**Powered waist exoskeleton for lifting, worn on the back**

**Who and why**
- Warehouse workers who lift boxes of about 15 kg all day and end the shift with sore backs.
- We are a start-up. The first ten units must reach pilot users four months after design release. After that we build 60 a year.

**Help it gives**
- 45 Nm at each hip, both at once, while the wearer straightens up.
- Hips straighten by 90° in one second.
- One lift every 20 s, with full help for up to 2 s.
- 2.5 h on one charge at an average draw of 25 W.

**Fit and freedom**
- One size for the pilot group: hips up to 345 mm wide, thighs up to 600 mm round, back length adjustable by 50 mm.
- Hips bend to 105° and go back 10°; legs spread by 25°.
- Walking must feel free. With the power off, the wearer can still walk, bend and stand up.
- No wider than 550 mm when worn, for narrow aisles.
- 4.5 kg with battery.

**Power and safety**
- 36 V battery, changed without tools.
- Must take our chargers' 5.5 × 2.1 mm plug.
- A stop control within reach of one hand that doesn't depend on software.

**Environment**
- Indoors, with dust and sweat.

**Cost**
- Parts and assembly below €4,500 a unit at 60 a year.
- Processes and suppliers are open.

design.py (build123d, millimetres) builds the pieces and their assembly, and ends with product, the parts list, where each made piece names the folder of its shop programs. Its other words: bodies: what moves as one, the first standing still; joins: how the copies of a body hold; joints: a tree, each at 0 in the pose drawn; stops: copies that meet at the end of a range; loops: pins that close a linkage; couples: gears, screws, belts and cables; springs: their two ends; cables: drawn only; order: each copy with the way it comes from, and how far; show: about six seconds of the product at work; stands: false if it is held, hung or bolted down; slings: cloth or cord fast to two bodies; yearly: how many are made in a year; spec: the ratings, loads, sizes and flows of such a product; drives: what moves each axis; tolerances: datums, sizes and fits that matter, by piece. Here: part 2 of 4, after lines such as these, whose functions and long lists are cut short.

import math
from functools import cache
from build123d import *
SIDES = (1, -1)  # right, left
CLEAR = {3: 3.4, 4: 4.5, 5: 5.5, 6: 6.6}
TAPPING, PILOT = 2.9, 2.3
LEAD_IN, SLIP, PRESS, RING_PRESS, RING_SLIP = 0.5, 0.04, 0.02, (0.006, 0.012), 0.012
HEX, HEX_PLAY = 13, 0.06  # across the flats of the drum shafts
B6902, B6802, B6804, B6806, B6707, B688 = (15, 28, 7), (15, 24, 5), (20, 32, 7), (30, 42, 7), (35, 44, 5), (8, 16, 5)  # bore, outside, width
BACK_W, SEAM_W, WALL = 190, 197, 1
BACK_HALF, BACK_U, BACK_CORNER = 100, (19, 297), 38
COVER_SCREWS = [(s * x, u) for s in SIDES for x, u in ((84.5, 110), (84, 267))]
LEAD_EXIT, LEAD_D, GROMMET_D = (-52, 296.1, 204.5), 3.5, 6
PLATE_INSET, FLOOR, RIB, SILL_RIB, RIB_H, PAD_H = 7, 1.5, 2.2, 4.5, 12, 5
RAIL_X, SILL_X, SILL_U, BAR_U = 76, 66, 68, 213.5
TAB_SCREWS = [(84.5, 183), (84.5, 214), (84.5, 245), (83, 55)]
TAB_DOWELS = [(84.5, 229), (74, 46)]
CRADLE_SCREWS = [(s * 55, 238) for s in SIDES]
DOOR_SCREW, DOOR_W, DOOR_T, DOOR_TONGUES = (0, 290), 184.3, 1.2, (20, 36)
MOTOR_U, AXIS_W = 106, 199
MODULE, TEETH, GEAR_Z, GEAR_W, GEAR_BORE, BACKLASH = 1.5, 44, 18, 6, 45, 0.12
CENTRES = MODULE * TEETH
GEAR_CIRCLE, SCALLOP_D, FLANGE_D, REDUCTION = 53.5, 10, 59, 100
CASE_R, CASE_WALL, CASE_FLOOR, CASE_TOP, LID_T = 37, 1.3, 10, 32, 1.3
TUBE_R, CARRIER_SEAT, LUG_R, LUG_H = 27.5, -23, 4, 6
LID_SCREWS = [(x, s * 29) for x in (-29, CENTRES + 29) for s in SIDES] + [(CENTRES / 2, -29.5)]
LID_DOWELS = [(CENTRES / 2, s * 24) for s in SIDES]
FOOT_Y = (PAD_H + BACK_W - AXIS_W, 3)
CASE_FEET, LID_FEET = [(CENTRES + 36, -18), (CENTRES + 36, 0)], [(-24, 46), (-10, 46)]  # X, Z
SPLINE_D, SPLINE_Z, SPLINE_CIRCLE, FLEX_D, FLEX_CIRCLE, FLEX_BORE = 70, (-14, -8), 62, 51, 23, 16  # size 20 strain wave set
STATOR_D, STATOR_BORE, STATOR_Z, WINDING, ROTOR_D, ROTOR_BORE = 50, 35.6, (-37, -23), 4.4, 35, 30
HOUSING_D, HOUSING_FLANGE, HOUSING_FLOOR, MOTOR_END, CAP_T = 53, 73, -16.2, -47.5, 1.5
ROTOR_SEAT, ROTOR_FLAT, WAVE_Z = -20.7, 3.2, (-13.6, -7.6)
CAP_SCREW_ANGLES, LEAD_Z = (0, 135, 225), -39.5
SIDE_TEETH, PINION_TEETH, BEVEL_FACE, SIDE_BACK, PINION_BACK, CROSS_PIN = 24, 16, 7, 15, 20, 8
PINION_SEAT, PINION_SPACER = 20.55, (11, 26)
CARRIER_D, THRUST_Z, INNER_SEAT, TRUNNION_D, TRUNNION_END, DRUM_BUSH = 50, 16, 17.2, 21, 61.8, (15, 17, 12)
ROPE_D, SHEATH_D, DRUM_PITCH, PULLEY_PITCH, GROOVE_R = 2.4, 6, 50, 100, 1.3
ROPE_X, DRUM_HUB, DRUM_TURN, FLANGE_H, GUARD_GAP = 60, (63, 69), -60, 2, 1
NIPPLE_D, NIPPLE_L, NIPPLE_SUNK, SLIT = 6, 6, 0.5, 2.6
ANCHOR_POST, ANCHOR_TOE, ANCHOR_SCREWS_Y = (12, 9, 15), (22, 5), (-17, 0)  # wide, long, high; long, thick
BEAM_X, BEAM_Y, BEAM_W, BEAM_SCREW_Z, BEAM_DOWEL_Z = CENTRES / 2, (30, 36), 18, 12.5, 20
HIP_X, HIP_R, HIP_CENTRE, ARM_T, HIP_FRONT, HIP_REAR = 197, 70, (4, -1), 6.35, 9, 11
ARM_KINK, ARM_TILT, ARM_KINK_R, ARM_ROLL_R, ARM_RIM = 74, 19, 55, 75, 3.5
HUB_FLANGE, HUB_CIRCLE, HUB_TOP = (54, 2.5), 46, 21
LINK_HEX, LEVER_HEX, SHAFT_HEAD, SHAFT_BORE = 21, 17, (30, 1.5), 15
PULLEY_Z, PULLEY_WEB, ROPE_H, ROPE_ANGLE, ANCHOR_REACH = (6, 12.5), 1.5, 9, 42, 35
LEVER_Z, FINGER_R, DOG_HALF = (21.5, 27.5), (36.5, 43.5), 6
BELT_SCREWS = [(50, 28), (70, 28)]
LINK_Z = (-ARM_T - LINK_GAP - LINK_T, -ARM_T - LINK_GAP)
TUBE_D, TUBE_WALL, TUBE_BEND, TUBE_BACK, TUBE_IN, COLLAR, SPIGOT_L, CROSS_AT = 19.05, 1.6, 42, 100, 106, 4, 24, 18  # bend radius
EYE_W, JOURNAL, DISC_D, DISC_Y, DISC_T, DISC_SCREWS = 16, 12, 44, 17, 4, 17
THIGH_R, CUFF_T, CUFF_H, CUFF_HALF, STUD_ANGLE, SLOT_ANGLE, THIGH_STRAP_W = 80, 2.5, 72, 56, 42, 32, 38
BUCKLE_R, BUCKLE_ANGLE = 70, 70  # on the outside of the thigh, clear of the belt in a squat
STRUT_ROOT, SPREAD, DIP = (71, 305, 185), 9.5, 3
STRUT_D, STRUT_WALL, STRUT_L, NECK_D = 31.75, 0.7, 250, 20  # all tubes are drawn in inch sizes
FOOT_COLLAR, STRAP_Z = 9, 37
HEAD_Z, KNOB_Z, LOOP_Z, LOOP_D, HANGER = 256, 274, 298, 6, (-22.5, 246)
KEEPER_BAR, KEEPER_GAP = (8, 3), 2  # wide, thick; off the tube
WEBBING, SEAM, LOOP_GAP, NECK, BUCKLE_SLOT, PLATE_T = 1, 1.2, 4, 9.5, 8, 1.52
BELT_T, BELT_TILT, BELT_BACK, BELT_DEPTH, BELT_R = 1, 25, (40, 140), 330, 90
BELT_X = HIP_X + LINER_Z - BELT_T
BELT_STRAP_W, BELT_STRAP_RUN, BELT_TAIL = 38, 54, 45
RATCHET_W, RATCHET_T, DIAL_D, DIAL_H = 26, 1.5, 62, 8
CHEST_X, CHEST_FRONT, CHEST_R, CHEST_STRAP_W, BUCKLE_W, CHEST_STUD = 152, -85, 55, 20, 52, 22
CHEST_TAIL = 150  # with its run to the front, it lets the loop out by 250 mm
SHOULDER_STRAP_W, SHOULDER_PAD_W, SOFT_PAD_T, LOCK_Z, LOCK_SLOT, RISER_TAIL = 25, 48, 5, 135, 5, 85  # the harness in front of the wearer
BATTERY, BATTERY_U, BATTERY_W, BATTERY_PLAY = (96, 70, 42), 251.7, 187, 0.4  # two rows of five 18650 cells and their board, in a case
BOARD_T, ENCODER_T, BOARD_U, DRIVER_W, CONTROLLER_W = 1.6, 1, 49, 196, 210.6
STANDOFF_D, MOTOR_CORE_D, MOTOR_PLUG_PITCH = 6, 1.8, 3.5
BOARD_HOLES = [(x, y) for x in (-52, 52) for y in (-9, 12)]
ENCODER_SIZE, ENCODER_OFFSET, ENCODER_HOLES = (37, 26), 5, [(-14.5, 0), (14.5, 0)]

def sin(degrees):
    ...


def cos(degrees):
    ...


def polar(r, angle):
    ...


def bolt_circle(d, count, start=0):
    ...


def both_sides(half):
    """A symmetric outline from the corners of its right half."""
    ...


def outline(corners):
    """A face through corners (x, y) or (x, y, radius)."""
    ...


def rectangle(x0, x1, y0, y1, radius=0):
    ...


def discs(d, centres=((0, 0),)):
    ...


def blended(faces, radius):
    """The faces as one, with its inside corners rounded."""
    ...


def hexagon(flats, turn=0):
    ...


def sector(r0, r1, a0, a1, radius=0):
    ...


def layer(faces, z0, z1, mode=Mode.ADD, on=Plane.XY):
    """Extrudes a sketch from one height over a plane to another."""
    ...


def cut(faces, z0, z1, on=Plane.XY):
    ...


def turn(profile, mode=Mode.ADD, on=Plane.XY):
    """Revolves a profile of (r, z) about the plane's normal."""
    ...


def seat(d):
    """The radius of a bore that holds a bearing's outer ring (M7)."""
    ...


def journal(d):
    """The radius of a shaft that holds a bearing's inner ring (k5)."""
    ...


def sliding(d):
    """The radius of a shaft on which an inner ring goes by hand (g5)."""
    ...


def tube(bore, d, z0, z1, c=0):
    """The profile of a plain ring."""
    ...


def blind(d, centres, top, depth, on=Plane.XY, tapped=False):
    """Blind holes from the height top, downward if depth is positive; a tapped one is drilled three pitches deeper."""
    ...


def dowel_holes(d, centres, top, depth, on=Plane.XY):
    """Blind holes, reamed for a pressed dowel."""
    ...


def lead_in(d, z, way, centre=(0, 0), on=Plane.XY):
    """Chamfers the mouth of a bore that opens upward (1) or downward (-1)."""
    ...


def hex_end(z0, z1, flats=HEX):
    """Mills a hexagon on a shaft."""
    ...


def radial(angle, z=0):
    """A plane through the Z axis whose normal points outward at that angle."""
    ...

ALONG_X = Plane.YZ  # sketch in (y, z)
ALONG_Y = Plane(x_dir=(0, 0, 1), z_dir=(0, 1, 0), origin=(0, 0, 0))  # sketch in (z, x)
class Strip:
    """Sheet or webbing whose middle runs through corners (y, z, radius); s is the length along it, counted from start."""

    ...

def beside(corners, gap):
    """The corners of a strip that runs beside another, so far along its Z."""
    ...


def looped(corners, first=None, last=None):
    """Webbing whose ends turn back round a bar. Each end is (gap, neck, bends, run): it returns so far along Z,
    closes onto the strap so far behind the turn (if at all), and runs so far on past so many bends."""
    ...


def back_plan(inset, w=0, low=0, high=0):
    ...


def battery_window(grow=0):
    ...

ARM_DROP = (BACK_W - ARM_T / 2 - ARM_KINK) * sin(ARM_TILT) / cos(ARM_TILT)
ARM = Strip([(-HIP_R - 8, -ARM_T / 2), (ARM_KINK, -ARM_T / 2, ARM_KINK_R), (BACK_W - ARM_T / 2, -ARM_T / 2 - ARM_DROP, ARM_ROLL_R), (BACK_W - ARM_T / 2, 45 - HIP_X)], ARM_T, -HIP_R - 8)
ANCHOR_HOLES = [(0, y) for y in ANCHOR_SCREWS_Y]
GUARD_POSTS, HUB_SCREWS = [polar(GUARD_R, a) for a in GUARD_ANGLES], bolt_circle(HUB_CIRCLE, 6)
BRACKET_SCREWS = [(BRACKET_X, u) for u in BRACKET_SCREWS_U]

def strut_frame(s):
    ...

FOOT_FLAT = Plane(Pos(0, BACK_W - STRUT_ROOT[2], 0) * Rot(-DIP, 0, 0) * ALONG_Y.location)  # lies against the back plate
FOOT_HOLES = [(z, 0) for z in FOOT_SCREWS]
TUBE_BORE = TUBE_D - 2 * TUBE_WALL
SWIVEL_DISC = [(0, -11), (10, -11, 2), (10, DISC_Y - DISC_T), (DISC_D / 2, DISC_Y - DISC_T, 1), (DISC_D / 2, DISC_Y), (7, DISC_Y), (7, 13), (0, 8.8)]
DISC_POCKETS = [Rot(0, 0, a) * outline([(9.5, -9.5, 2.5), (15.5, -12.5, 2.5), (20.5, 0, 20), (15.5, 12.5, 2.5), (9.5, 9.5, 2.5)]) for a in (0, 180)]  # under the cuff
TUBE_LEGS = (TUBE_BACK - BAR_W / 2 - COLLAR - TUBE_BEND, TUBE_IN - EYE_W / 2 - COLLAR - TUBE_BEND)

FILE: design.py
def make_thigh_tube():
    """From the plug along X, then round to Y; turned over, it serves the other leg."""
    back, inward = (leg + TUBE_BEND for leg in TUBE_LEGS)
    with BuildPart() as bent:
        with BuildLine() as path:
            FilletPolyline((0, 0), (back, 0), (back, inward), radius=TUBE_BEND)
        sweep(ALONG_X.location * (discs(TUBE_D)[0] - discs(TUBE_BORE)[0]), path.line)
        cut(discs(CLEAR[4], [(CROSS_AT, 0), (back, inward - CROSS_AT)]), -TUBE_D, TUBE_D)
    return bent.part


def make_cuff_swivel():
    """Z points at the thigh, X along the pivot."""
    with BuildPart() as swivel:
        turn(SWIVEL_DISC)
        for s in SIDES:
            cut(rectangle(-15, 15, -12, 12), s * EYE_W / 2, s * 30, ALONG_X)
        cut(discs(JOURNAL), -15, 15, ALONG_X)
        cut(discs(4 - PRESS), -12, 0)
        cut(discs(4, [(0, s * DISC_SCREWS) for s in SIDES]), 0, DISC_Y)
        cut(DISC_POCKETS, DISC_Y - DISC_T + 1, DISC_Y)
    return swivel.part


CUFF_Z = DISC_Y + DISC_T + THIGH_R + CUFF_T  # from the pivot to the thigh's middle


def make_cuff():
    """Z points at the thigh, whose axis runs along Y."""
    round_thigh = Plane((0, 0, CUFF_Z), x_dir=(0, 0, -1), z_dir=(0, 1, 0))
    wide = (THIGH_R + CUFF_T) * sin(CUFF_HALF)
    with BuildPart() as cuff:
        layer(sector(THIGH_R, THIGH_R + CUFF_T, -CUFF_HALF, CUFF_HALF), -CUFF_H, CUFF_H, on=round_thigh)
        layer(outline(both_sides([(wide - 14, -CUFF_H / 2, 8), (wide - 1, -CUFF_H / 2 + 15, 6), (wide - 1, CUFF_H / 2 - 15, 6), (wide - 14, CUFF_H / 2, 8)])), 0, CUFF_Z, Mode.INTERSECT)
        layer(discs(DISC_D + 4), DISC_Y, DISC_Y + 11)
        cut(discs(2 * THIGH_R), -CUFF_H, CUFF_H, round_thigh)
        cut([rectangle(-17, 17, y - 1.5, y + 1.5, 1.4) for y in (-29, 29)], 0, CUFF_Z)
        holes = [(0, s * DISC_SCREWS) for s in SIDES]
        cut(discs(CLEAR[4], holes), DISC_Y, DISC_Y + 11)
        cut(discs(8.2, holes), DISC_Y + DISC_T, DISC_Y + 11)
        for s in SIDES:
            cut(discs(4.2), -10, 10, Plane(on_cuff(s * STUD_ANGLE)))
            cut(rectangle(-1.5, 1.5, -THIGH_STRAP_W / 2 - 1.5, THIGH_STRAP_W / 2 + 1.5, 1.4), -10, 10, Plane(on_cuff(s * SLOT_ANGLE)))
    return cuff.part


def on_cuff(angle):
    """A place on the cuff's outside; Z points outward."""
    return Pos(0, 0, CUFF_Z) * Rot(0, 180 + angle, 0) * Pos(0, 0, THIGH_R + CUFF_T)


def buckle_eye(width):
    """From a buckle's middle to its slots."""
    return width / 2 + 16 - BUCKLE_SLOT


def thigh_strap(middle, bends, run):
    """Loops through the cuff's slot and round its wing, where it is riveted and sewn to itself, and runs round the thigh to the buckle on +Y.
    Its tail returns from there past so many bends. Gives the strip, and where the rivet passes its two layers."""
    r, root, last = THIGH_R - WEBBING / 2, middle - SLOT_ANGLE - 2, 55
    count = math.ceil((root - last) / 36)
    step = (root - last) / count
    corners = [(*polar(r / cos(step / 2), root - (k + 0.5) * step), r - 4) for k in range(count)]
    corners = [polar(r / cos(2), root + 2), *corners, (BUCKLE_R, (r - BUCKLE_R * cos(last)) / sin(last), 6), (BUCKLE_R, buckle_eye(THIGH_STRAP_W))]
    strip = Strip(looped(corners, (LOOP_GAP, 0, 1, 26), (LOOP_GAP, NECK, bends, run)), WEBBING)
    return strip, [strip.length_at(*polar(r + gap, middle - STUD_ANGLE)) for gap in (0, LOOP_GAP)]


CUFF_PAD_R, CUFF_PAD_HALF = THIGH_R - SOFT_PAD_T / 2, 28
CUFF_PAD = Strip([polar(CUFF_PAD_R, 270 - CUFF_PAD_HALF), (0, -CUFF_PAD_R / cos(CUFF_PAD_HALF), THIGH_R - 10), polar(CUFF_PAD_R, 270 + CUFF_PAD_HALF)], SOFT_PAD_T)
THIGH_STRAP, BUCKLE_STRAP = thigh_strap(180 + BUCKLE_ANGLE, 4, 26), thigh_strap(180 - BUCKLE_ANGLE, 1, 18)  # the tail lets the loop out from 500 to 660 mm


def make_cuff_pad():
    with BuildPart() as pad:
        add(CUFF_PAD.band(-CUFF_H / 2 + 3, CUFF_H / 2 - 3))
    return pad.part


def make_strap(strip, width, rivets=()):
    with BuildPart() as strap:
        add(strip.band(-width / 2, width / 2))
        for s in rivets:
            cut(discs(4.2), -0.6, 0.6, Plane(strip.at(s)))
    return strap.part


def make_thigh_strap():
    return make_strap(THIGH_STRAP[0], THIGH_STRAP_W, THIGH_STRAP[1])


def make_buckle_strap():
    return make_strap(BUCKLE_STRAP[0], THIGH_STRAP_W, BUCKLE_STRAP[1])


# ======== Harness. Each strip's X runs across the webbing.

BELT_FRAME = Pos(0, *BELT_BACK) * Rot(BELT_TILT, 0, 0) * Plane((0, 0, 0), (0, 1, 0), (0, 0, 1)).location  # X up the body, Y to the left, Z out of the back
BELT_SPAN = BELT_X + BELT_T / 2
BELT = Strip([(BELT_R - BELT_SPAN + 5, -BELT_DEPTH), (-BELT_SPAN, -BELT_DEPTH, BELT_R), (-BELT_SPAN, 0, BELT_R), (BELT_SPAN, 0, BELT_R), (BELT_SPAN, -BELT_DEPTH, BELT_R), (BELT_SPAN - BELT_R - 5, -BELT_DEPTH)], BELT_T, 28)
BELT_SIDE = BELT.zones[2][:2]  # the straight on the right hip
DIAL_AT = (108, BELT_SIDE[0] + 58)


def belt_blank():
    """Narrow behind and in front, deep on the hips, with two wings on the right for the dial and its strap."""
    dial, end = DIAL_AT[1], 170
    hem = [(-26, end), (-43, 240, 100), (-62, 355, 60), (-10, 488, 100), (0, 525, 100)]
    left = [(24, end), (42, 240, 100), (52, 325, 100), (60, 460, 40), (34, 505, 30)]
    right = [(24, end), (46, 224, 14), (78, dial - 33, 24), (141, dial - 33, 30), (141, dial + 33, 30), (86, dial + 33, 15), (66, 311, 100), (48, 352, 30), (76, 382, 20), (104, 420, 10), (104, 450, 15), (34, 505, 30)]
    other = lambda corners: [(x, BELT.start + BELT.end - s, *r) for x, s, *r in reversed(corners)]
    return outline(right + other(left) + other(hem)[::-1] + hem[::-1])


def belt_holes():
    """Under the clamps on the hips."""
    places = [(BELT_FRAME.inverse() * Pos(s * BELT_SPAN, u, w)).position for s in SIDES for u, w in BELT_SCREWS]
    return [(round(p.X, 2), BELT.length_at(p.Y, p.Z)) for p in places]


def make_waist_belt():
    with BuildPart() as belt:
        add(BELT.formed(belt_blank()))
        for x, s in belt_holes():
            cut(discs(CLEAR[4]), -1, 1, Plane(BELT.at(s) * Pos(x, 0)))
    return belt.part


def round_belly(off, run):
    """Two corners that follow the belt's right front bend so far outside it, and run so far on along the hip."""
    return [(-BELT_SPAN - off, -BELT_DEPTH - off, BELT_R + off), (-BELT_SPAN - off, BELT_R - BELT_DEPTH + run)]


BELT_FRONT = (BELT_T + WEBBING) / 2
BELT_STRAP = Strip(looped([(-buckle_eye(BELT_STRAP_W), -BELT_DEPTH - BELT_FRONT), *round_belly(BELT_FRONT, BELT_STRAP_RUN)], (LOOP_GAP, NECK, 0, BELT_TAIL)), WEBBING)
BELLY_T = 8
BELLY_SIDE = round_belly(-(BELT_T + BELLY_T) / 2, 26)
BELLY = Strip([*BELLY_SIDE[::-1], *[(-y, *rest) for y, *rest in BELLY_SIDE]], BELLY_T)


def make_belt_strap():
    return make_strap(BELT_STRAP, BELT_STRAP_W)


def belly_blank():
    ends = lambda x0, x1: [(x0, 1.5, 10), (x1, 70, 80), (x1, BELLY.end - 70, 80), (x0, BELLY.end - 1.5, 10)]
    return outline(ends(22, 32) + ends(-22, -30)[::-1])


def make_belly_pad():
    """Bonded into the belt's right end; it lies under the buckle, and the left end slides over it."""
    with BuildPart() as pad:
        add(BELLY.formed(belly_blank()))
    return pad.part


RATCHET_OFF = (BELT_T + RATCHET_T) / 2
RATCHET = Strip([(-BELT_SPAN - RATCHET_OFF, BELT_R - BELT_DEPTH - 10), (-BELT_SPAN - RATCHET_OFF, RATCHET_OFF, BELT_R + RATCHET_OFF), (-60, RATCHET_OFF)], RATCHET_T, BELT_SIDE[0] - 10)
RATCHET_PITCH, RATCHET_RADIUS, RATCHET_RUN = 17, 240, (DIAL_AT[1] - DIAL_D / 2 - 5, DIAL_AT[1] + 180)


def ratchet_line(s):
    """Straight through the dial; then it falls toward the belt's back."""
    return DIAL_AT[0] - max(0, s - DIAL_AT[1] - DIAL_D / 2) ** 2 / (2 * RATCHET_RADIUS)


def ratchet_blank():
    s0, s1 = RATCHET_RUN
    edge = lambda x: [(ratchet_line(s0) + x, s0, 6), (DIAL_AT[0] + x, (DIAL_AT[1] + DIAL_D / 2 + s1) / 2, RATCHET_RADIUS), (ratchet_line(s1) + x, s1, 6)]
    return outline(edge(RATCHET_W / 2) + edge(-RATCHET_W / 2)[::-1])


def ratchet_holes():
    return [(round(ratchet_line(s), 1), s) for s in (DIAL_AT[1] + RATCHET_PITCH * k for k in range(-1, 9))]


def make_ratchet_strap():
    with BuildPart() as strap:
        add(RATCHET.formed(ratchet_blank()))
        for x, s in ratchet_holes():
            cut(discs(4.5), -3, 3, Plane(RATCHET.at(s) * Pos(x, 0)))
    return strap.part


def make_dial_base():
    """The strap runs through its channel, where the knob's pinion drives it by its holes."""
    with BuildPart() as base:
        turn([(0, 0), (DIAL_D / 2, 0), (DIAL_D / 2, 5, 2), (24, DIAL_H), (4.05, DIAL_H), (4.05, 3), (0, 3)])
        cut(rectangle(-RATCHET_W / 2 - 0.3, RATCHET_W / 2 + 0.3, -DIAL_D, DIAL_D), 0, RATCHET_T + 0.2)
    return base.part


def make_dial_knob():
    with BuildPart() as knob:
        turn([(0, 3.2), (4, 3.2), (4, DIAL_H), (21, DIAL_H), (21, 20, 2), (15, 20), (14, 18.5), (0, 18.5)])
        cut(discs(6, bolt_circle(45, 12)), 10, 21)
    return knob.part


def make_buckle(width=CHEST_STRAP_W):
    """A side-release buckle, shut. Y runs along the straps, which come in under z = 0 and turn back round its end bars."""
    eye, inside, high = buckle_eye(width), width / 2 + 0.5, 7
    with BuildPart() as buckle:
        layer(rectangle(-width / 2 - 4, width / 2 + 4, -eye - BUCKLE_SLOT, eye + BUCKLE_SLOT, 3), 0, high)
        cut(discs(14, [(s * (width / 2 + 8), 0) for s in SIDES]), 0, high)
        cut([rectangle(-inside, inside, s * (eye - 3), s * (eye + BUCKLE_SLOT)) for s in SIDES], 0, high)
        layer([rectangle(s * (eye + WEBBING / 2), s * (eye + BUCKLE_SLOT), 0, LOOP_GAP - WEBBING, 1.2) for s in SIDES], -inside, inside, on=ALONG_X)
        cut(rectangle(-width, width, 7, 8), high - 1, high)
    return buckle.part


# The loop round the chest is of polyester from keeper to keeper, so that it doesn't give; only the band between the struts is elastic.
KEEPER_FACE = -STRUT_D / 2 - KEEPER_GAP - KEEPER_BAR[1]
STRAP_AT = (strut_frame(1) * Pos(0, KEEPER_FACE - WEBBING / 2, STRAP_Z)).position
CHEST_FRAME = Pos(0, STRAP_AT.Y, STRAP_AT.Z) * Rot(-DIP, 0, 0) * Plane((0, 0, 0), (0, 1, 0), (0, 0, 1)).location
CHEST_DEPTH, BUCKLE_Z, CHEST_EYE = STRAP_AT.Z - CHEST_FRONT, BUCKLE_W - STRAP_AT.Z, buckle_eye(CHEST_STRAP_W)
KEEPER_Y = STRAP_AT.X - (KEEPER_BAR[0] + WEBBING + CHEST_STRAP_W * sin(SPREAD)) / 2
KEEPER_LOOP = (LOOP_GAP, NECK + 3.5, 0, 36)
SIDE_STRAP = Strip(looped([(-CHEST_X, BUCKLE_Z + CHEST_EYE), (-CHEST_X, 0, CHEST_R), (-KEEPER_Y, 0)], (LOOP_GAP, NECK, 0, CHEST_STUD + 9), KEEPER_LOOP), WEBBING)
CHEST = Strip(looped([(KEEPER_Y, 0), (CHEST_X, 0, CHEST_R), (CHEST_X, -CHEST_DEPTH, CHEST_R - 15), (-CHEST_X, -CHEST_DEPTH, CHEST_R - 15), (-CHEST_X, BUCKLE_Z - CHEST_EYE)], KEEPER_LOOP, (LOOP_GAP, NECK, 1, CHEST_TAIL)), WEBBING)
ELASTIC = Strip([(s * (KEEPER_Y + 20), -WEBBING) for s in SIDES[::-1]], WEBBING)
STUD_Z = BUCKLE_Z + CHEST_EYE + CHEST_STUD


def stud_holes():
    return [SIDE_STRAP.length_at(-CHEST_X - gap, STUD_Z) for gap in (0, SEAM)]


def make_side_strap():
    return make_strap(SIDE_STRAP, CHEST_STRAP_W, stud_holes())


def make_chest_strap():
    return make_strap(CHEST, CHEST_STRAP_W)


def make_back_elastic():
    return make_strap(ELASTIC, CHEST_STRAP_W)


def round_bar(centre, toward, side):
    """The corner at which webbing that comes from a point turns back round a bar of the strap head, on its left (1) or right."""
    r, to = (LOOP_D + WEBBING) / 2, Vector(*toward) - Vector(*centre)
    heading = math.degrees(math.atan2(to.Y, to.X) - side * math.asin(r / to.length))
    return tuple(Vector(*centre) + Vector(*polar(r, heading + side * 90)) - Vector(*polar(r, heading)))[:2]


SHOULDER_TOP, SHOULDER_FRONT, BAR_GAP = (-165, 380, 70), KEEPER_FACE - CHEST_DEPTH - 1.5 * WEBBING, LOOP_D + WEBBING
SHOULDER_WAY = [round_bar(HANGER, SHOULDER_TOP[:2], 1), SHOULDER_TOP, (SHOULDER_FRONT, 285, 70), (SHOULDER_FRONT, LOCK_Z + LOCK_SLOT / 2)]
SHOULDER_LINE, PAD_OFF = Strip(SHOULDER_WAY, WEBBING), (WEBBING + SOFT_PAD_T) / 2
SHOULDER = Strip(looped(SHOULDER_WAY, (-BAR_GAP, BAR_GAP, 0, 36), (-LOOP_GAP, NECK, 0, 32)), WEBBING)
SHOULDER_PAD = Strip([*beside(SHOULDER_WAY, PAD_OFF)[:2], tuple(SHOULDER_LINE.point(0, SHOULDER_LINE.zones[2][1], PAD_OFF))[1:]], SOFT_PAD_T)
RISER = Strip(looped([(SHOULDER_FRONT, STRAP_Z - 12), (SHOULDER_FRONT, LOCK_Z - LOCK_SLOT / 2)], last=(LOOP_GAP, 22, 0, RISER_TAIL)), WEBBING)
LIFTER_FOOT = [tuple(SHOULDER_LINE.point(0, run, -WEBBING))[1:] for run in (70, 100)]
LIFTER = Strip(looped([round_bar((0, LOOP_Z), LIFTER_FOOT[0], -1), (*LIFTER_FOOT[0], 12), LIFTER_FOOT[1]], (BAR_GAP, BAR_GAP, 0, 34)), WEBBING)


def make_shoulder_strap():
    return make_strap(SHOULDER, SHOULDER_STRAP_W)


def shoulder_pad_blank():
    return rectangle(-SHOULDER_PAD_W / 2, SHOULDER_PAD_W / 2, 70, SHOULDER_PAD.end - 2, 14)


def make_shoulder_pad():
    with BuildPart() as pad:
        add(SHOULDER_PAD.formed(shoulder_pad_blank()))
    return pad.part


def make_riser_strap():
    """Rises from the chest strap to the ladder lock; its tail sets the shoulder loop's length."""
    return make_strap(RISER, SHOULDER_STRAP_W)


def make_lifter():
    return make_strap(LIFTER, SHOULDER_STRAP_W)


def make_ladder_lock():
    """Y runs up. The shoulder strap is sewn round one bar; the riser turns round the other, and the lip nips its tail."""
    inside, near, bar = SHOULDER_STRAP_W / 2 + 0.5, (LOCK_SLOT + WEBBING) / 2, LOOP_GAP - WEBBING
    with BuildPart() as lock:
        layer([rectangle(s * inside, s * (inside + 3), -23, 10, 1.4) for s in SIDES], 0, 6)
        layer([*[rectangle(s * near, s * 10, 0, bar, 1.2) for s in SIDES], rectangle(-22, -14, LOOP_GAP, 6, 0.9)], -inside, inside, on=ALONG_X)
    return lock.part


ARM_PAD_T, ARM_PAD_HOLE = 5, (10, 135)
ARM_PAD_OFF = ARM_T / 2 + ARM_PAD_T / 2
ARM_PAD = Strip([tuple(ARM.point(0, 80, -ARM_PAD_OFF))[1:], (BACK_W - ARM_T / 2 - ARM_PAD_OFF, -ARM_T / 2 - ARM_DROP - ARM_PAD_OFF * (1 - sin(ARM_TILT)) / cos(ARM_TILT), ARM_ROLL_R - ARM_PAD_OFF),
                 (BACK_W - ARM_T / 2 - ARM_PAD_OFF, 60 - HIP_X)], ARM_PAD_T, 80)


def arm_pad_blank():
    return outline([(-10, 104, 4), (14, 104, 4), (15, 120, 6), (34, 122, 5), (34, 152, 30), (44, 195, 60), (52, 222, 5), (17, 222, 5), (7, 202, 80), (-7, 140, 100)])


def make_arm_pad(s=1):
    with BuildPart() as pad:
        add(ARM_PAD.formed(arm_pad_blank()))
        cut(discs(6), -ARM_PAD_T, ARM_PAD_T, Plane(ARM_PAD.at(ARM_PAD_HOLE[1]) * Pos(ARM_PAD_HOLE[0], 0)))
    return pad.part if s > 0 else mirror(pad.part, Plane.YZ)


PENDANT, PENDANT_WALL, STOP_AT, SELECTOR_AT = (34, 62, 22), 1.5, 13, -16
PENDANT_SCREWS, PENDANT_POST, PENDANT_SEAT = [(s * 10.3, s * 25.4) for s in SIDES], 8, 15
PENDANT_AT = SHOULDER_LINE.at(SHOULDER_LINE.zones[4][0] + 40) * Rot(0, 180, 0) * Pos(0, 0, WEBBING / 2 + PENDANT_WALL)


def pendant_plan(inset=0):
    wide, long, _ = PENDANT
    return rectangle(inset - wide / 2, wide / 2 - inset, inset - long / 2, long / 2 - inset, 9 - inset)


def make_pendant():
    _, long, high = PENDANT
    with BuildPart() as pendant:
        layer(pendant_plan(), 0, high)
        fillet(pendant.faces().sort_by(Axis.Z)[-1].edges(), 3)
        cut(pendant_plan(PENDANT_WALL), 0, high - 2.5)
        layer(discs(8.4, PENDANT_SCREWS), PENDANT_POST, high - 2.5)
        cut(discs(16.4, [(0, STOP_AT)]) + discs(12.4, [(0, SELECTOR_AT)]) + discs(6, PENDANT_SCREWS), PENDANT_SEAT, high)
        cut(discs(CLEAR[3], PENDANT_SCREWS), PENDANT_POST, PENDANT_SEAT)
        cut(discs(GROMMET_D, [(8, 0)]), -long, 2 - long / 2, ALONG_Y)
        cut(discs(9, [(8, 0)]), 1.3 - long / 2, 2 - long / 2, ALONG_Y)
    return pendant.part


def make_pendant_lid():
    """Shuts the pendant. The shoulder strap is threaded through its two bridges."""
    half, under = SHOULDER_STRAP_W / 2 + 0.5, -PENDANT_WALL - WEBBING
    with BuildPart() as lid:
        layer(pendant_plan(), -PENDANT_WALL, 0)
        layer(pendant_plan(PENDANT_WALL + 0.3) - pendant_plan(PENDANT_WALL + 1.3), 0, 1.5)
        layer(discs(6, PENDANT_SCREWS), 0, PENDANT_POST)
        layer([rectangle(-half - 2.5, half + 2.5, y - 4, y + 4, 1.5) for y in (-17, 17)], under - PENDANT_WALL, -PENDANT_WALL)
        cut(rectangle(-half, half, -30, 30), under, -PENDANT_WALL)
        blind(PILOT, PENDANT_SCREWS, PENDANT_POST, 7)
    return lid.part


# ======== Back plate, in the trunk frame

PAD_W, RIB_W, FLOOR_W = BACK_W + PAD_H, BACK_W + RIB_H, BACK_W + FLOOR
STRUT_SCREWS = [tuple((strut_frame(s) * FOOT_FLAT.location * Pos(*h)).position)[:2] for s in SIDES for h in FOOT_HOLES]
DRIVE_SCREWS = [(z, MOTOR_U + x) for x, z in CASE_FEET + LID_FEET]
BOARD_SCREWS = [(x, BOARD_U + y) for x, y in BOARD_HOLES]
HEAT_PAD = (-26, 6, BOARD_U - 13, BOARD_U + 9)


def mirrored(points):
    return [(s * x, u) for s in SIDES for x, u in points]


def make_back_plate():
    """A ladder: two ribbed rails join the arms to the struts, and three cross ribs take the arms' twist."""
    r, edge, top = 3.5, BACK_HALF - PLATE_INSET, BACK_U[1] - PLATE_INSET
    sill, bay, low, high = BACK_U[0] + PLATE_INSET + SILL_RIB, BATTERY[0] / 2 + BATTERY_PLAY, *[BATTERY_U + s * (BATTERY[1] / 2 + BATTERY_PLAY) for s in (-1, 1)]
    channel = lambda s, u0, u1: rectangle(s * (RAIL_X + RIB), s * (edge - RIB), u0, u1, r)
    field = outline(both_sides([(SILL_X, sill), (SILL_X, 10), (110, 10), (110, 72), (RAIL_X, 72), (RAIL_X, BAR_U, r)]))
    seats = outline(both_sides([(RAIL_X, low, r), (RAIL_X, high, 14)]))
    window = outline([(-RAIL_X, SILL_U, r), (41.5, SILL_U, r), (41.5, 101), (51, 101), (51, 90, r), (66, SILL_U, r), (RAIL_X, SILL_U, r), (RAIL_X, BAR_U, r), (6, BAR_U, r), (6, 203.5), (-24, 203.5), (-30, BAR_U, r), (-RAIL_X, BAR_U, r)])
    with BuildPart() as plate:
        layer(back_plan(PLATE_INSET), BACK_W, RIB_W)
        layer(blended([*discs(5.4, [DOOR_SCREW]), rectangle(-10, 10, top - 2, top)], r), BACK_W, RIB_W)
        cut([field, seats, *[channel(s, 60, 270) for s in SIDES]], PAD_W, RIB_W)
        cut([rectangle(s * (RAIL_X + RIB), s * 110, u0, u1, r) for s in SIDES for u0, u1 in ((74, 177), (261, 300))], FLOOR_W, RIB_W)
        cut([rectangle(-47.5, 47.5, sill, 63.5, r), *[channel(s, 189, 208) for s in SIDES], *[rectangle(s * (bay - 10), s * RAIL_X, low, 233.5, r) for s in SIDES]], FLOOR_W, PAD_W)
        layer(rectangle(*HEAT_PAD, 2), FLOOR_W, DRIVER_W - 1)
        layer(discs(STANDOFF_D, BOARD_SCREWS), PAD_W, DRIVER_W)  # they keep the driver's tracks off the metal
        cut([window, battery_window(), rectangle(12, 42, 39, 58, 8)], BACK_W, RIB_W)
        for d, centres in ((5, mirrored(TAB_SCREWS)), (4 - PRESS, mirrored(TAB_DOWELS)), (4, DRIVE_SCREWS), (3, [*BOARD_SCREWS, *CRADLE_SCREWS, DOOR_SCREW]), (CLEAR[5], mirrored(BRACKET_SCREWS) + STRUT_SCREWS), (CLEAR[3], COVER_SCREWS)):
            cut(discs(d, centres), BACK_W, RIB_W)
    return plate.part


# ======== Gear case and actuator, in the drive's frame

DIFF = (CENTRES, 0)
AXES = [(0, 0), DIFF]
SPLINE_SCREWS = bolt_circle(SPLINE_CIRCLE, 8, 22.5)
SPLINE_WINDOWS = [sector(28.2, SPLINE_D / 2, 45 * k - 15, 45 * k + 15, 3.3) for k in range(1, 8)]
GEAR_SCREWS, GEAR_SCALLOPS = bolt_circle(GEAR_CIRCLE, 8), bolt_circle(GEAR_BORE, 8, 22.5)
FLEX_SCREWS, FLANGE_SCALLOPS = bolt_circle(FLEX_CIRCLE, 9), discs(14, bolt_circle(FLANGE_D + 1, 8, 22.5))
CARRIER_SCALLOPS = discs(14, bolt_circle(FLANGE_D + 6, 8, 22.5))
OUTPUT_SEAT, LID_SEAT = CASE_FLOOR - B6806[2], CASE_TOP + B6806[2] + 0.2
BEAM_SCREWS, BEAM_DOWELS = ([(s * z, BEAM_X) for s in SIDES] for z in (BEAM_SCREW_Z, BEAM_DOWEL_Z))  # Z, X
SPLINE_REGISTER, CASE_SEAT, LID_SMALL_SEAT = SPLINE_D + 0.02, B6806[1] + RING_SLIP, B6902[1] + RING_SLIP  # the outer rings stand still under their load, and slide in (H6)


def gear_rooms():
    return blended([*discs(2 * CASE_R, AXES), rectangle(0, CENTRES, 0, BEAM_Y[0])], 6.5)


def case_plan():
    """The two gear rooms, with a lug for each screw."""
    waist = rectangle(0, CENTRES, LID_SCREWS[4][1] - LUG_R, 0)
    lugs = [Pos(x, y) * Rot(0, 0, math.degrees(math.atan2(y, x - CENTRES * (x > 0)))) * rectangle(-12, LUG_R, -LUG_R, LUG_R, LUG_R) for x, y in LID_SCREWS[:4]]
    return blended([gear_rooms(), *lugs, waist], 3.3)


def make_gear_case():
    """A rib along its waist carries the anchor beam, so that the ropes' forces close within the drive."""
    tube_end, boss_end = CARRIER_SEAT - 2, CARRIER_SEAT - B6806[2] - 1.5
    foot, room = rectangle(CENTRES, CENTRES + 41, *FOOT_Y), CASE_R - CASE_WALL
    rib = outline([(BEAM_X - 6, BEAM_Y[0]), (BEAM_X + 6, BEAM_Y[0]), (CENTRES - 12, 0), (CENTRES - 21, 0), (BEAM_X - 6, BEAM_Y[0] - 4.5)])
    with BuildPart() as case:
        layer(case_plan(), CASE_TOP - LUG_H, CASE_TOP)
        layer(gear_rooms(), CASE_FLOOR - CASE_WALL, CASE_TOP - LUG_H)
        pod = blended([*discs(2 * TUBE_R, [DIFF]), foot, rib], 6.5)
        layer(blended([pod, *discs(2 * CASE_R), rectangle(0, CENTRES, -16, 20), rectangle(0, BEAM_X, 0, BEAM_Y[0])], 6.5), SPLINE_Z[1] - 1.5, CASE_FLOOR - CASE_WALL)
        layer(pod, tube_end, SPLINE_Z[1] - 1.5)
        layer(discs(B6806[1] + 4, [DIFF]), boss_end, tube_end)
        cut(discs(2 * room, AXES), CASE_FLOOR, CASE_TOP)
        for d, centre, z0, z1 in ((CASE_SEAT, (0, 0), OUTPUT_SEAT, CASE_FLOOR), (38, (0, 0), 0, CASE_FLOOR), (FLEX_D + 3, (0, 0), SPLINE_Z[1], OUTPUT_SEAT - 1.5), (SPLINE_REGISTER, (0, 0), -12, SPLINE_Z[1]),
                                  (2 * (TUBE_R - CASE_WALL), DIFF, CARRIER_SEAT, CASE_FLOOR), (CASE_SEAT, DIFF, CARRIER_SEAT - B6806[2], 0), (38, DIFF, boss_end, 0)):
            cut(discs(d, [centre]), z0, z1)
        turn(tube(B6806[1] + 5, 2 * room, OUTPUT_SEAT, CASE_FLOOR), Mode.SUBTRACT)
        lead_in(B6806[1], CASE_FLOOR, 1)
        lead_in(B6806[1], CARRIER_SEAT, 1, DIFF)
        cut(discs(3, SPLINE_SCREWS) + SPLINE_WINDOWS, SPLINE_Z[1], CASE_FLOOR)
        cut(discs(3, LID_SCREWS), CASE_TOP - LUG_H, CASE_TOP)
        dowel_holes(3, LID_DOWELS, CASE_TOP, LUG_H)
        dowel_holes(4, BEAM_DOWELS, BEAM_Y[0], 6, ALONG_Y)
        blind(4, BEAM_SCREWS, BEAM_Y[0], 7.2, ALONG_Y, tapped=True)
        cut(discs(CLEAR[4], [(z, x) for x, z in CASE_FEET]), *FOOT_Y, ALONG_Y)
    return case.part


BEAM_T, BEAM_ROPE = BEAM_Y[1] - BEAM_Y[0], BEAM_Y[1] - DRUM_PITCH / 2
BEAM_POST, BEAM_HOLES = (ANCHOR_POST[0], -7, 4.5, BEAM_ROPE + 6), [(z, 0) for z, _ in BEAM_SCREWS]  # wide, from, to, high


def beam_slot():
    """Takes the second dowel's load, and leaves it free along the beam."""
    return Pos(-BEAM_DOWEL_Z, 0) * rectangle(-2.5, 2.5, -2.01, 2.01, 2.01)


def make_anchor_beam():
    """Seats both sheaths on the drums' tangents. X runs across the back, Y toward the sheaths."""
    wide, front, back, high = BEAM_POST
    root, near, end = BEAM_DOWEL_Z + 3, ROPE_X - wide / 2, ROPE_X + wide / 2
    with BuildPart() as beam:
        layer(outline(both_sides([(root, -BEAM_W / 2, 30), (near, front), (end, front, 1), (end, back, 1), (near - 2, back, 7), (root, BEAM_W / 2, 30)])), 0, BEAM_T)
        layer([outline([(s * near, front, 1), (s * end, front, 1), (s * end, back, 1), (s * near, back, 1)]) for s in SIDES], BEAM_T, high)
        cut([*discs(CLEAR[4], BEAM_HOLES), *discs(4.02, [(BEAM_DOWEL_Z, 0)]), beam_slot()], 0, BEAM_T)
        cut(discs(8, [(BEAM_ROPE, s * ROPE_X) for s in SIDES]), front, back, ALONG_Y)
        cut([rectangle(s * ROPE_X - SLIT / 2, s * ROPE_X + SLIT / 2, front, back) for s in SIDES], BEAM_ROPE, high)
    return beam.part


def lid_slot():
    """Clocks the lid on the second dowel."""
    return Pos(*LID_DOWELS[1]) * rectangle(-1.52, 1.52, -2, 2, 1.52)


def make_case_lid():
    top, boss = CASE_TOP + LID_T, LID_SEAT + 1.5
    with BuildPart() as lid:
        layer(case_plan(), CASE_TOP, top)
        foot = rectangle(LID_FEET[0][0] - 5, LID_FEET[1][0] + 5, *FOOT_Y)
        layer([blended([*discs(B6902[1] + 4), foot], 3.5), *discs(B6806[1] + 4, [DIFF])], top, boss)
        layer(foot, boss, LID_FEET[0][1] + 5)
        cut(discs(LID_SMALL_SEAT) + discs(CASE_SEAT, [DIFF]), CASE_TOP, LID_SEAT)
        cut(discs(24), LID_SEAT, LID_SEAT + 0.4)
        cut(discs(38, [DIFF]), CASE_TOP, boss)
        lead_in(B6902[1], CASE_TOP, -1)
        lead_in(B6806[1], CASE_TOP, -1, DIFF)
        cut(discs(CLEAR[3], LID_SCREWS) + [*discs(3.03, LID_DOWELS[:1]), lid_slot()], CASE_TOP, top)
        cut(discs(CLEAR[4], [(z, x) for x, z in LID_FEET]), *FOOT_Y, ALONG_Y)
    return lid.part


HOUSING_BORE, ROTOR_BOSS = STATOR_D + SLIP, B688[1] + 4

HOUSING = [(6.5, SPLINE_Z[0] - 0.7), (FLEX_D / 2 + 1, SPLINE_Z[0] - 0.7), (FLEX_D / 2 + 1, SPLINE_Z[0]), (SPLINE_REGISTER / 2, SPLINE_Z[0]), (SPLINE_REGISTER / 2, SPLINE_Z[0] + 2, 0.3), (HOUSING_FLANGE / 2, SPLINE_Z[0] + 2),
           (HOUSING_FLANGE / 2, HOUSING_FLOOR, 0.3), (HOUSING_D / 2, HOUSING_FLOOR), (HOUSING_D / 2, MOTOR_END), (HOUSING_BORE / 2, MOTOR_END, 0.3), (HOUSING_BORE / 2, STATOR_Z[1]), (STATOR_D / 2 - 0.5, STATOR_Z[1]),
           (STATOR_D / 2 - 0.5, ROTOR_SEAT), (seat(16), ROTOR_SEAT, LEAD_IN), (seat(16), ROTOR_SEAT + B688[2]), (6.5, ROTOR_SEAT + B688[2])]
CAP_IN, CAP_OUT, CAP_SEAT = MOTOR_END + B688[2], MOTOR_END - CAP_T, (B688[1] + RING_SLIP) / 2  # the rear bearing floats in the cap
CAP_SCREW_Z, CAP_SPIGOT = MOTOR_END + 2.5, (HOUSING_BORE - RING_SLIP) / 2
MOTOR_CAP = [(6.5, CAP_OUT), (HOUSING_D / 2, CAP_OUT, LEAD_IN), (HOUSING_D / 2, MOTOR_END), (CAP_SPIGOT, MOTOR_END), (CAP_SPIGOT, CAP_IN, 0.3), (CAP_SEAT, CAP_IN, LEAD_IN), (CAP_SEAT, MOTOR_END), (6.5, MOTOR_END)]
CAP_POCKETS = [sector(ROTOR_BOSS / 2, 21.5, a - 75, a + 75, 3.5) for a in (0, 180)]
MOTOR_ENCODER_SCREWS = [(y, x) for x, y in ENCODER_HOLES]
ROTOR_Z, ROTOR_RECESS = (STATOR_Z[0] - 1, STATOR_Z[1] + 1), (12, 26.5)
ROTOR_SHAFT = [(0, CAP_OUT + 3), (3.05, CAP_OUT + 3), (3.05, CAP_OUT), (journal(8), CAP_OUT, 0.3), (journal(8), CAP_IN + 0.15), (5.2, CAP_IN + 0.15), (5.2, ROTOR_Z[0]), (ROTOR_BORE / 2 - 0.02, ROTOR_Z[0], LEAD_IN), (ROTOR_BORE / 2 - 0.02, ROTOR_Z[1]),
               (16, ROTOR_Z[1]), (16, ROTOR_Z[1] + 0.8), (5.2, ROTOR_Z[1] + 0.8), (5.2, ROTOR_SEAT), (sliding(8), ROTOR_SEAT), (sliding(8), WAVE_Z[1] - 0.2, 0.3), (0, WAVE_Z[1] - 0.2)]
WAVE_SPACER, FLAT_END = tube(8.1, 10.5, ROTOR_SEAT + B688[2], WAVE_Z[0]), WAVE_Z[0] - 0.5
PILOT_R, FLEX_PILOT, OUTPUT_BORE = (GEAR_BORE - SLIP) / 2, -2.5, 12
OUTPUT_SHAFT = [(OUTPUT_BORE / 2, FLEX_PILOT), (sliding(FLEX_BORE), FLEX_PILOT, LEAD_IN), (sliding(FLEX_BORE), 0), (journal(30), 0, LEAD_IN), (journal(30), CASE_FLOOR), (16.5, CASE_FLOOR), (16.5, GEAR_Z - 4), (FLANGE_D / 2, GEAR_Z - 4),
                (FLANGE_D / 2, GEAR_Z), (PILOT_R, GEAR_Z), (PILOT_R, GEAR_Z + 3, LEAD_IN), (9, GEAR_Z + 3), (9, CASE_TOP), (journal(15), CASE_TOP), (journal(15), CASE_TOP + B6902[2], LEAD_IN), (OUTPUT_BORE / 2, CASE_TOP + B6902[2])]


def make_motor_housing():
    """Its screws lie outside, so that the motor comes off the reducer as a whole."""
    with BuildPart() as housing:
        turn(HOUSING)
        turn(tube(ROTOR_BOSS, STATOR_D - 1, ROTOR_SEAT, HOUSING_FLOOR), Mode.SUBTRACT)
        cut(discs(CLEAR[3], SPLINE_SCREWS), HOUSING_FLOOR, SPLINE_Z[0])
        cut(discs(6), 20, 30, radial(180, LEAD_Z))
        for angle in CAP_SCREW_ANGLES:
            cut(discs(3.2), 20, 30, radial(angle, CAP_SCREW_Z))
    return housing.part


def make_motor_cap():
    with BuildPart() as cap:
        turn(MOTOR_CAP)
        cut(CAP_POCKETS, MOTOR_END, CAP_IN)
        cut(discs(3, MOTOR_ENCODER_SCREWS), CAP_OUT, CAP_IN)
        for angle in CAP_SCREW_ANGLES:
            cut(discs(3), 19, 30, radial(angle, CAP_SCREW_Z))
    return cap.part


def make_rotor_shaft():
    with BuildPart() as shaft:
        turn(ROTOR_SHAFT)
        turn(tube(*ROTOR_RECESS, ROTOR_Z[0], ROTOR_Z[1] - 1), Mode.SUBTRACT)
        cut(rectangle(ROTOR_FLAT, 6, -6, 6), FLAT_END, WAVE_Z[1])
        blind(4, [(0, 0)], WAVE_Z[1] - 0.2, 8, tapped=True)
    return shaft.part


def make_wave_spacer():
    """The wave generator's shoulder; the end screw draws both against the front bearing's inner ring."""
    with BuildPart() as spacer:
        turn(WAVE_SPACER)
    return spacer.part


def make_output_shaft():
    with BuildPart() as shaft:
        turn(OUTPUT_SHAFT)
        turn(tube(18, GEAR_BORE - 3, GEAR_Z - 2, GEAR_Z + 3), Mode.SUBTRACT)
        cut(discs(3, GEAR_SCREWS) + FLANGE_SCALLOPS, GEAR_Z - 5, GEAR_Z)
        blind(4, FLEX_SCREWS, 0, -8, tapped=True)
    return shaft.part


def tooth_gap(module, teeth, backlash, reach=1.2):
    """The gap between two involute teeth, about +X, with the pitch point at the origin."""
    pitch = module * teeth / 2
    base, root, tip = pitch * cos(20), pitch - 1.25 * module, pitch + reach * module
    involute = lambda r: math.tan(a := math.acos(min(1, base / r))) - a
    half = lambda r: (math.pi * module / 2 + backlash) / (2 * pitch) + involute(r) - involute(pitch)
    flank = lambda s: [(r * math.cos(half(r)) - pitch, s * r * math.sin(half(r))) for r in (root + (tip - root) * k / 5 for k in range(6))]
    low, high = flank(-1), flank(1)
    return Face(Wire([Edge.make_spline([Vector(*p) for p in low]), Edge.make_line(low[-1], high[-1]), Edge.make_spline([Vector(*p) for p in high[::-1]]), Edge.make_line(high[0], low[0])]))


GEAR_BLANK = [(GEAR_BORE / 2, 0, LEAD_IN), (MODULE * (TEETH + 2) / 2, 0), (MODULE * (TEETH + 2) / 2, GEAR_W), (GEAR_BORE / 2, GEAR_W, LEAD_IN)]


def make_spur_gear():
    with BuildPart() as gear:
        turn(GEAR_BLANK)
        gap = Pos(CENTRES / 2, 0) * tooth_gap(MODULE, TEETH, BACKLASH)
        cut([Rot(0, 0, (k + 0.5) * 360 / TEETH) * gap for k in range(TEETH)], 0, GEAR_W)
        cut(discs(CLEAR[3], GEAR_SCREWS) + discs(SCALLOP_D, GEAR_SCALLOPS), 0, GEAR_W)
    return gear.part


def make_stator():
    (low, high), bore, r = STATOR_Z, STATOR_BORE / 2, STATOR_D / 2
    with BuildPart() as stator:
        turn([(bore, low), (bore + 0.7, low), (bore + 0.7, low - WINDING, 1), (r - 1, low - WINDING, 1), (r - 1, low), (r, low), (r, high), (r - 1, high), (r - 1, high + WINDING, 1), (bore + 0.7, high + WINDING, 1), (bore + 0.7, high), (bore, high)])
        for z in (low - WINDING, high):  # the gaps between its twelve coils
            cut([Rot(0, 0, 30 * k + 15) * rectangle(bore, r, -0.6, 0.6) for k in range(12)], z, z + WINDING)
    return stator.part


def ring(bore, d, z0, z1):
    with BuildPart() as plain:
        turn(tube(bore, d, z0, z1))
    return plain.part


def make_circular_spline():
    with BuildPart() as spline:
        turn(tube(FLEX_D + 0.4, SPLINE_D, *SPLINE_Z))
        cut(discs(CLEAR[3], SPLINE_SCREWS), *SPLINE_Z)
    return spline.part


def make_flexspline():
    r, mouth = FLEX_D / 2, SPLINE_Z[0] + 0.3
    with BuildPart() as cup:
        turn([(FLEX_BORE / 2, 0), (15.5, 0), (15.5, -0.8), (r, -0.8), (r, mouth), (r - 0.6, mouth), (r - 0.6, -1.3), (15.5, -1.3), (15.5, -3), (FLEX_BORE / 2, -3)])
        cut(discs(CLEAR[4], FLEX_SCREWS), -3, 0)
    return cup.part


def make_wave_generator():
    with BuildPart() as generator:
        turn(tube(0, FLEX_D - 1.4, *WAVE_Z))
        turn(tube(16, 35, WAVE_Z[0] + 2, WAVE_Z[1]), Mode.SUBTRACT)
        cut(discs(8)[0] - rectangle(ROTOR_FLAT + 0.02, 6, -6, 6), *WAVE_Z)
    return generator.part


# ======== Differential and drums, along the differential's axis

TRUNNION_R, SEAT_FLOOR, BUSH_SEAT = TRUNNION_D / 2, INNER_SEAT + B6802[2], (DRUM_BUSH[1] - PRESS) / 2
CARRIER = [(BUSH_SEAT, -TRUNNION_END, LEAD_IN), (TRUNNION_R, -TRUNNION_END, 0.3), (TRUNNION_R, CARRIER_SEAT - 12), (journal(30), CARRIER_SEAT - 8), (journal(30), CARRIER_SEAT), (16.5, CARRIER_SEAT), (16.5, CARRIER_SEAT + 1),
           (CARRIER_D / 2, -THRUST_Z - 1.5), (CARRIER_D / 2, GEAR_Z - 5), (FLANGE_D / 2, GEAR_Z - 5), (FLANGE_D / 2, GEAR_Z), (GEAR_BORE / 2, GEAR_Z, LEAD_IN), (GEAR_BORE / 2, THRUST_Z - 0.5), (PINION_SEAT - 0.5, THRUST_Z - 0.5),
           (PINION_SEAT - 0.5, -THRUST_Z), (seat(24), -THRUST_Z, LEAD_IN), (seat(24), -SEAT_FLOOR), (11, -SEAT_FLOOR), (11, CARRIER_SEAT - 7), (BUSH_SEAT, CARRIER_SEAT - 9.5)]
CAP_FLANGE, CAP_GROOVE = (GEAR_Z + GEAR_W, GEAR_Z + GEAR_W + 2.5), (32, GEAR_BORE - 2.2)
CARRIER_CAP = [(seat(24), THRUST_Z, LEAD_IN), (PILOT_R, THRUST_Z, 0.2), (PILOT_R, CAP_FLANGE[0]), (FLANGE_D / 2, CAP_FLANGE[0]), (FLANGE_D / 2, CAP_FLANGE[1]), (16.5, CAP_FLANGE[1]), (16.5, CASE_TOP), (journal(30), CASE_TOP), (journal(30), CASE_TOP + 8),
               (TRUNNION_R, CASE_TOP + 12), (TRUNNION_R, TRUNNION_END, 0.3), (BUSH_SEAT, TRUNNION_END, LEAD_IN), (BUSH_SEAT, CASE_TOP + 9.5), (11, CASE_TOP + 7), (11, SEAT_FLOOR), (seat(24), SEAT_FLOOR)]
SHAFT_Z, SHAFT_CORE = (PINION_SPACER[0] / 2 + 1.5, DRUM_HUB[1] - 0.2), (8, 48)
DRUM_SHAFT = [(0, SHAFT_CORE[1] + 0.3 * SHAFT_CORE[0]), (SHAFT_CORE[0] / 2, SHAFT_CORE[1]), (SHAFT_CORE[0] / 2, SHAFT_Z[0]), (7.5, SHAFT_Z[0], LEAD_IN), (7.5, SIDE_BACK + 0.2), (8.8, SIDE_BACK + 0.2), (8.8, INNER_SEAT), (sliding(15), INNER_SEAT), (sliding(15), SHAFT_Z[1], LEAD_IN), (0, SHAFT_Z[1])]
DRUM_R, DRUM_Z, BELL_R, DRUM_HOLLOW = DRUM_PITCH / 2 + FLANGE_H, (ROPE_X - 3.5, DRUM_HUB[0] + 1.5), 19, 22.2
DRUM = [(BELL_R, DRUM_Z[0]), (DRUM_R, DRUM_Z[0], 0.3), (DRUM_R, DRUM_Z[1], 1), (10.5, DRUM_Z[1]), (10.5, DRUM_HUB[1], LEAD_IN), (6.25, DRUM_HUB[1]), (6.25, DRUM_HUB[0]), (BELL_R, DRUM_HUB[0])]
CROSS_SPACER = tube(CROSS_PIN + 0.1, PINION_SPACER[0], -PINION_SPACER[1] / 2, PINION_SPACER[1] / 2)


def gear_room():
    """The carrier's hollow, with a flat seat for each pinion's washer."""
    with BuildSketch(mode=Mode.PRIVATE) as room:
        Circle(GEAR_BORE / 2 - 0.1)
        Rectangle(2 * PINION_SEAT, CARRIER_D, mode=Mode.INTERSECT)
        fillet([v for v in room.vertices() if abs(v.Y) > 1], 6.5)
    return room.face()


def make_carrier():
    with BuildPart() as carrier:
        turn(CARRIER)
        cut(gear_room(), -THRUST_Z, THRUST_Z)
        cut(discs(3, GEAR_SCREWS) + CARRIER_SCALLOPS, GEAR_Z - 5, GEAR_Z)
        cut(discs(CROSS_PIN - PRESS), -30, 30, ALONG_X)
        lead_in(CROSS_PIN, CARRIER_D / 2, 1, on=ALONG_X)
    return carrier.part


def make_carrier_cap():
    with BuildPart() as cap:
        turn(CARRIER_CAP)
        turn(tube(*CAP_GROOVE, THRUST_Z, CAP_FLANGE[0]), Mode.SUBTRACT)
        cut(discs(CLEAR[3], GEAR_SCREWS) + FLANGE_SCALLOPS, *CAP_FLANGE)
    return cap.part


def make_pinion_spacer():
    """Keeps both pinions out of the side gears' backlash, so that they share the load."""
    with BuildPart() as spacer:
        turn(CROSS_SPACER)
    return spacer.part


def make_drum_shaft():
    with BuildPart() as shaft:
        turn(DRUM_SHAFT)
        hex_end(SHAFT_Z[0], SIDE_BACK + 0.2)
        hex_end(DRUM_HUB[0], SHAFT_Z[1])
        blind(6, [(0, 0)], SHAFT_Z[1], 12, tapped=True)
    return shaft.part


def groove_root(pitch):
    return pitch / 2 - ROPE_D / 2


def rope_groove(pitch, z):
    low = groove_root(pitch)
    revolve(Plane.XZ * outline([(low, z - GROOVE_R, GROOVE_R), (low + 9, z - GROOVE_R), (low + 9, z + GROOVE_R), (low, z + GROOVE_R, GROOVE_R)]), Axis.Z, mode=Mode.SUBTRACT)


def nipple_at(pitch):
    """The rope's nipple lies in a keyhole across the groove, so that the rope leaves it on the pitch circle without a bend."""
    return pitch / 2 - NIPPLE_SUNK, 0


def make_drum():
    with BuildPart() as drum:
        turn(DRUM)
        with BuildSketch(mode=Mode.PRIVATE) as hollow:  # leaves a boss for the nipple
            Circle(DRUM_HOLLOW)
            add(discs(NIPPLE_D + 4, [nipple_at(DRUM_PITCH)]), mode=Mode.SUBTRACT)
            fillet([v for v in hollow.vertices() if abs(v.Y) > 1], 3.5)
        cut(hollow.face(), DRUM_Z[0], DRUM_HUB[0])
        rope_groove(DRUM_PITCH, ROPE_X)
        cut(hexagon(HEX), *DRUM_HUB)
        cut(discs(NIPPLE_D + 0.1, [nipple_at(DRUM_PITCH)]), *DRUM_Z)
    return drum.part


def bevel_gear(teeth, mate, back):
    """A straight bevel gear with the apex of its cone at the origin and a gap on +X."""
    cone, reach = math.degrees(math.atan2(teeth, mate)), MODULE * math.hypot(teeth, mate) / 2
    point = lambda f, up: (f * (reach * sin(cone) + up * cos(cone)), f * (reach * cos(cone) - up * sin(cone)))
    small, deep = 1 - BEVEL_FACE / reach, -1.25 * MODULE - 0.5
    turn([(0, point(small, deep)[1]), point(small, deep), point(small, MODULE), point(1, MODULE), point(1, (reach * cos(cone) - back) / sin(cone)), (0, back)])
    gap = Plane((point(1, 0)[0], 0, point(1, 0)[1]), x_dir=(cos(cone), 0, -sin(cone)), z_dir=(sin(cone), 0, cos(cone))) * tooth_gap(MODULE, teeth / cos(cone), 0.2, 1.4)
    gap = Solid.make_loft([gap.outer_wire().scale(f, about=(0, 0, 0)) for f in (small - 0.1, 1.1)], ruled=True)
    add([Rot(0, 0, 360 * k / teeth) * gap for k in range(teeth)], mode=Mode.SUBTRACT)


def make_side_gear():
    with BuildPart() as gear:
        bevel_gear(SIDE_TEETH, PINION_TEETH, SIDE_BACK)
        cut(hexagon(HEX), 0, SIDE_BACK)
    return gear.part


def make_bevel_pinion():
    with BuildPart() as pinion:
        bevel_gear(PINION_TEETH, SIDE_TEETH, PINION_BACK)
        cut(discs(CROSS_PIN + 0.06), 0, PINION_BACK)
    return pinion.part


def make_sheath_anchor():
    """Y runs with the rope, toward the sheath. The rope drops in through a slit, and the adjuster is then screwed in."""
    (wide, long, high), (toe, thick) = ANCHOR_POST, ANCHOR_TOE
    with BuildPart() as anchor:
        layer(rectangle(-wide / 2, wide / 2, -toe, 0, 4), 0, thick)
        layer(outline(both_sides([(wide / 2, -long / 2), (wide / 2, long / 2, 1)])), 0, high)
        cut(discs(4, ANCHOR_HOLES), 0, ROPE_H)
        cut(discs(8, [(ROPE_H, 0)]), -long / 2, long / 2, ALONG_Y)
        cut(rectangle(-SLIT / 2, SLIT / 2, -long, long), ROPE_H, high)
    return anchor.part


ADJUSTER_L = 18


def make_adjuster():
    """Its mouth is flared, and the sheath's liner runs through it."""
    with BuildPart() as adjuster:
        turn([(1.6, -7), (2.8, -10), (4, -10), (4, 7), (5, 7), (5, ADJUSTER_L, 0.6), (SHEATH_D / 2 + 0.1, ADJUSTER_L), (SHEATH_D / 2 + 0.1, 9), (1.6, 9)])
        layer(hexagon(11) - discs(7)[0], 0, 3.5)
    return adjuster.part


# ======== Hips, in the right hip's frame

HUB_SEATS, PULLEY_SEAT = (B6804[2] - ARM_T, HUB_TOP - B6804[2]), (ROPE_H - B6707[2] / 2, ROPE_H + B6707[2] / 2)
HUB_R, HUB_GROOVE = sliding(B6707[0]), (33.8, PULLEY_SEAT[1], PULLEY_SEAT[1] + 0.7)
HUB = [(seat(32), -ARM_T, 0.3), (HUB_R, -ARM_T, 0.3), (HUB_R, 0), (HUB_FLANGE[0] / 2, 0), (HUB_FLANGE[0] / 2, HUB_FLANGE[1]), (18.5, HUB_FLANGE[1]), (18.5, PULLEY_SEAT[0]), (HUB_R, PULLEY_SEAT[0]),
       (HUB_R, HUB_TOP, 0.3), (seat(32), HUB_TOP, 0.3), (seat(32), HUB_SEATS[1]), (15, HUB_SEATS[1]), (15, HUB_SEATS[0]), (seat(32), HUB_SEATS[0])]
HIP_JOURNAL, HIP_SHAFT_TOP, SHAFT_NECK = (LINK_Z[1] - 0.2, HUB_TOP - 0.2), LEVER_Z[1] - 0.2, LINK_Z[0] + SHAFT_HEAD[1]
HIP_SHAFT = [(SHAFT_BORE / 2, LINK_Z[0]), (SHAFT_HEAD[0] / 2, LINK_Z[0]), (SHAFT_HEAD[0] / 2, SHAFT_NECK), (12, SHAFT_NECK), (12, HIP_JOURNAL[0], 0.3), (sliding(20), HIP_JOURNAL[0]), (sliding(20), HIP_SHAFT_TOP, LEAD_IN),
             (3, HIP_SHAFT_TOP), (3, 13 + 0.3 * (SHAFT_BORE - 6)), (SHAFT_BORE / 2, 13)]
HIP_SPACER, HIP_SHIM = tube(20.1, 23, *HUB_SEATS), tube(20.1, 23, LINK_Z[1], -ARM_T)
PULLEY_R = PULLEY_PITCH / 2 + FLANGE_H
PULLEY = [(seat(44), PULLEY_Z[0], LEAD_IN), (PULLEY_R, PULLEY_Z[0], 0.3), (PULLEY_R, PULLEY_Z[1], 0.3), (20.5, PULLEY_Z[1]), (20.5, PULLEY_SEAT[1]), (seat(44), PULLEY_SEAT[1])]
PULLEY_TRACKS = [sector(24.5, 46.5, a + DOG_HALF, a + 180 - DOG_HALF, 2.5) for a in (0, 180)]
PULLEY_WINDOWS = [sector(27, 44, a + 10 + 55 * k, a + 60 + 55 * k, 4) for a in (0, 180) for k in range(3)]
SPRING_HOLE, FINGER_END, SPRING_Z = 2, PULLEY_Z[0] + PULLEY_WEB + 0.7, (PULLEY_Z[1] + 0.3, LEVER_Z[0] - 0.3)


def make_hip_hub():
    with BuildPart() as hub:
        turn(HUB)
        turn(tube(HUB_GROOVE[0], 37, *HUB_GROOVE[1:]), Mode.SUBTRACT)
        cut(discs(CLEAR[4], HUB_SCREWS), 0, HUB_FLANGE[1])
    return hub.part


def make_hip_shaft():
    """The end screw draws link, shim, inner rings, spacer and lever tight against its head."""
    with BuildPart() as shaft:
        turn(HIP_SHAFT)
        hex_end(SHAFT_NECK, HIP_JOURNAL[0], LINK_HEX)
        hex_end(HIP_JOURNAL[1], HIP_SHAFT_TOP, LEVER_HEX)
    return shaft.part


def make_hip_spacer():
    with BuildPart() as spacer:
        turn(HIP_SPACER)
    return spacer.part


def make_hip_shim():
    with BuildPart() as shim:
        turn(HIP_SHIM)
    return shim.part
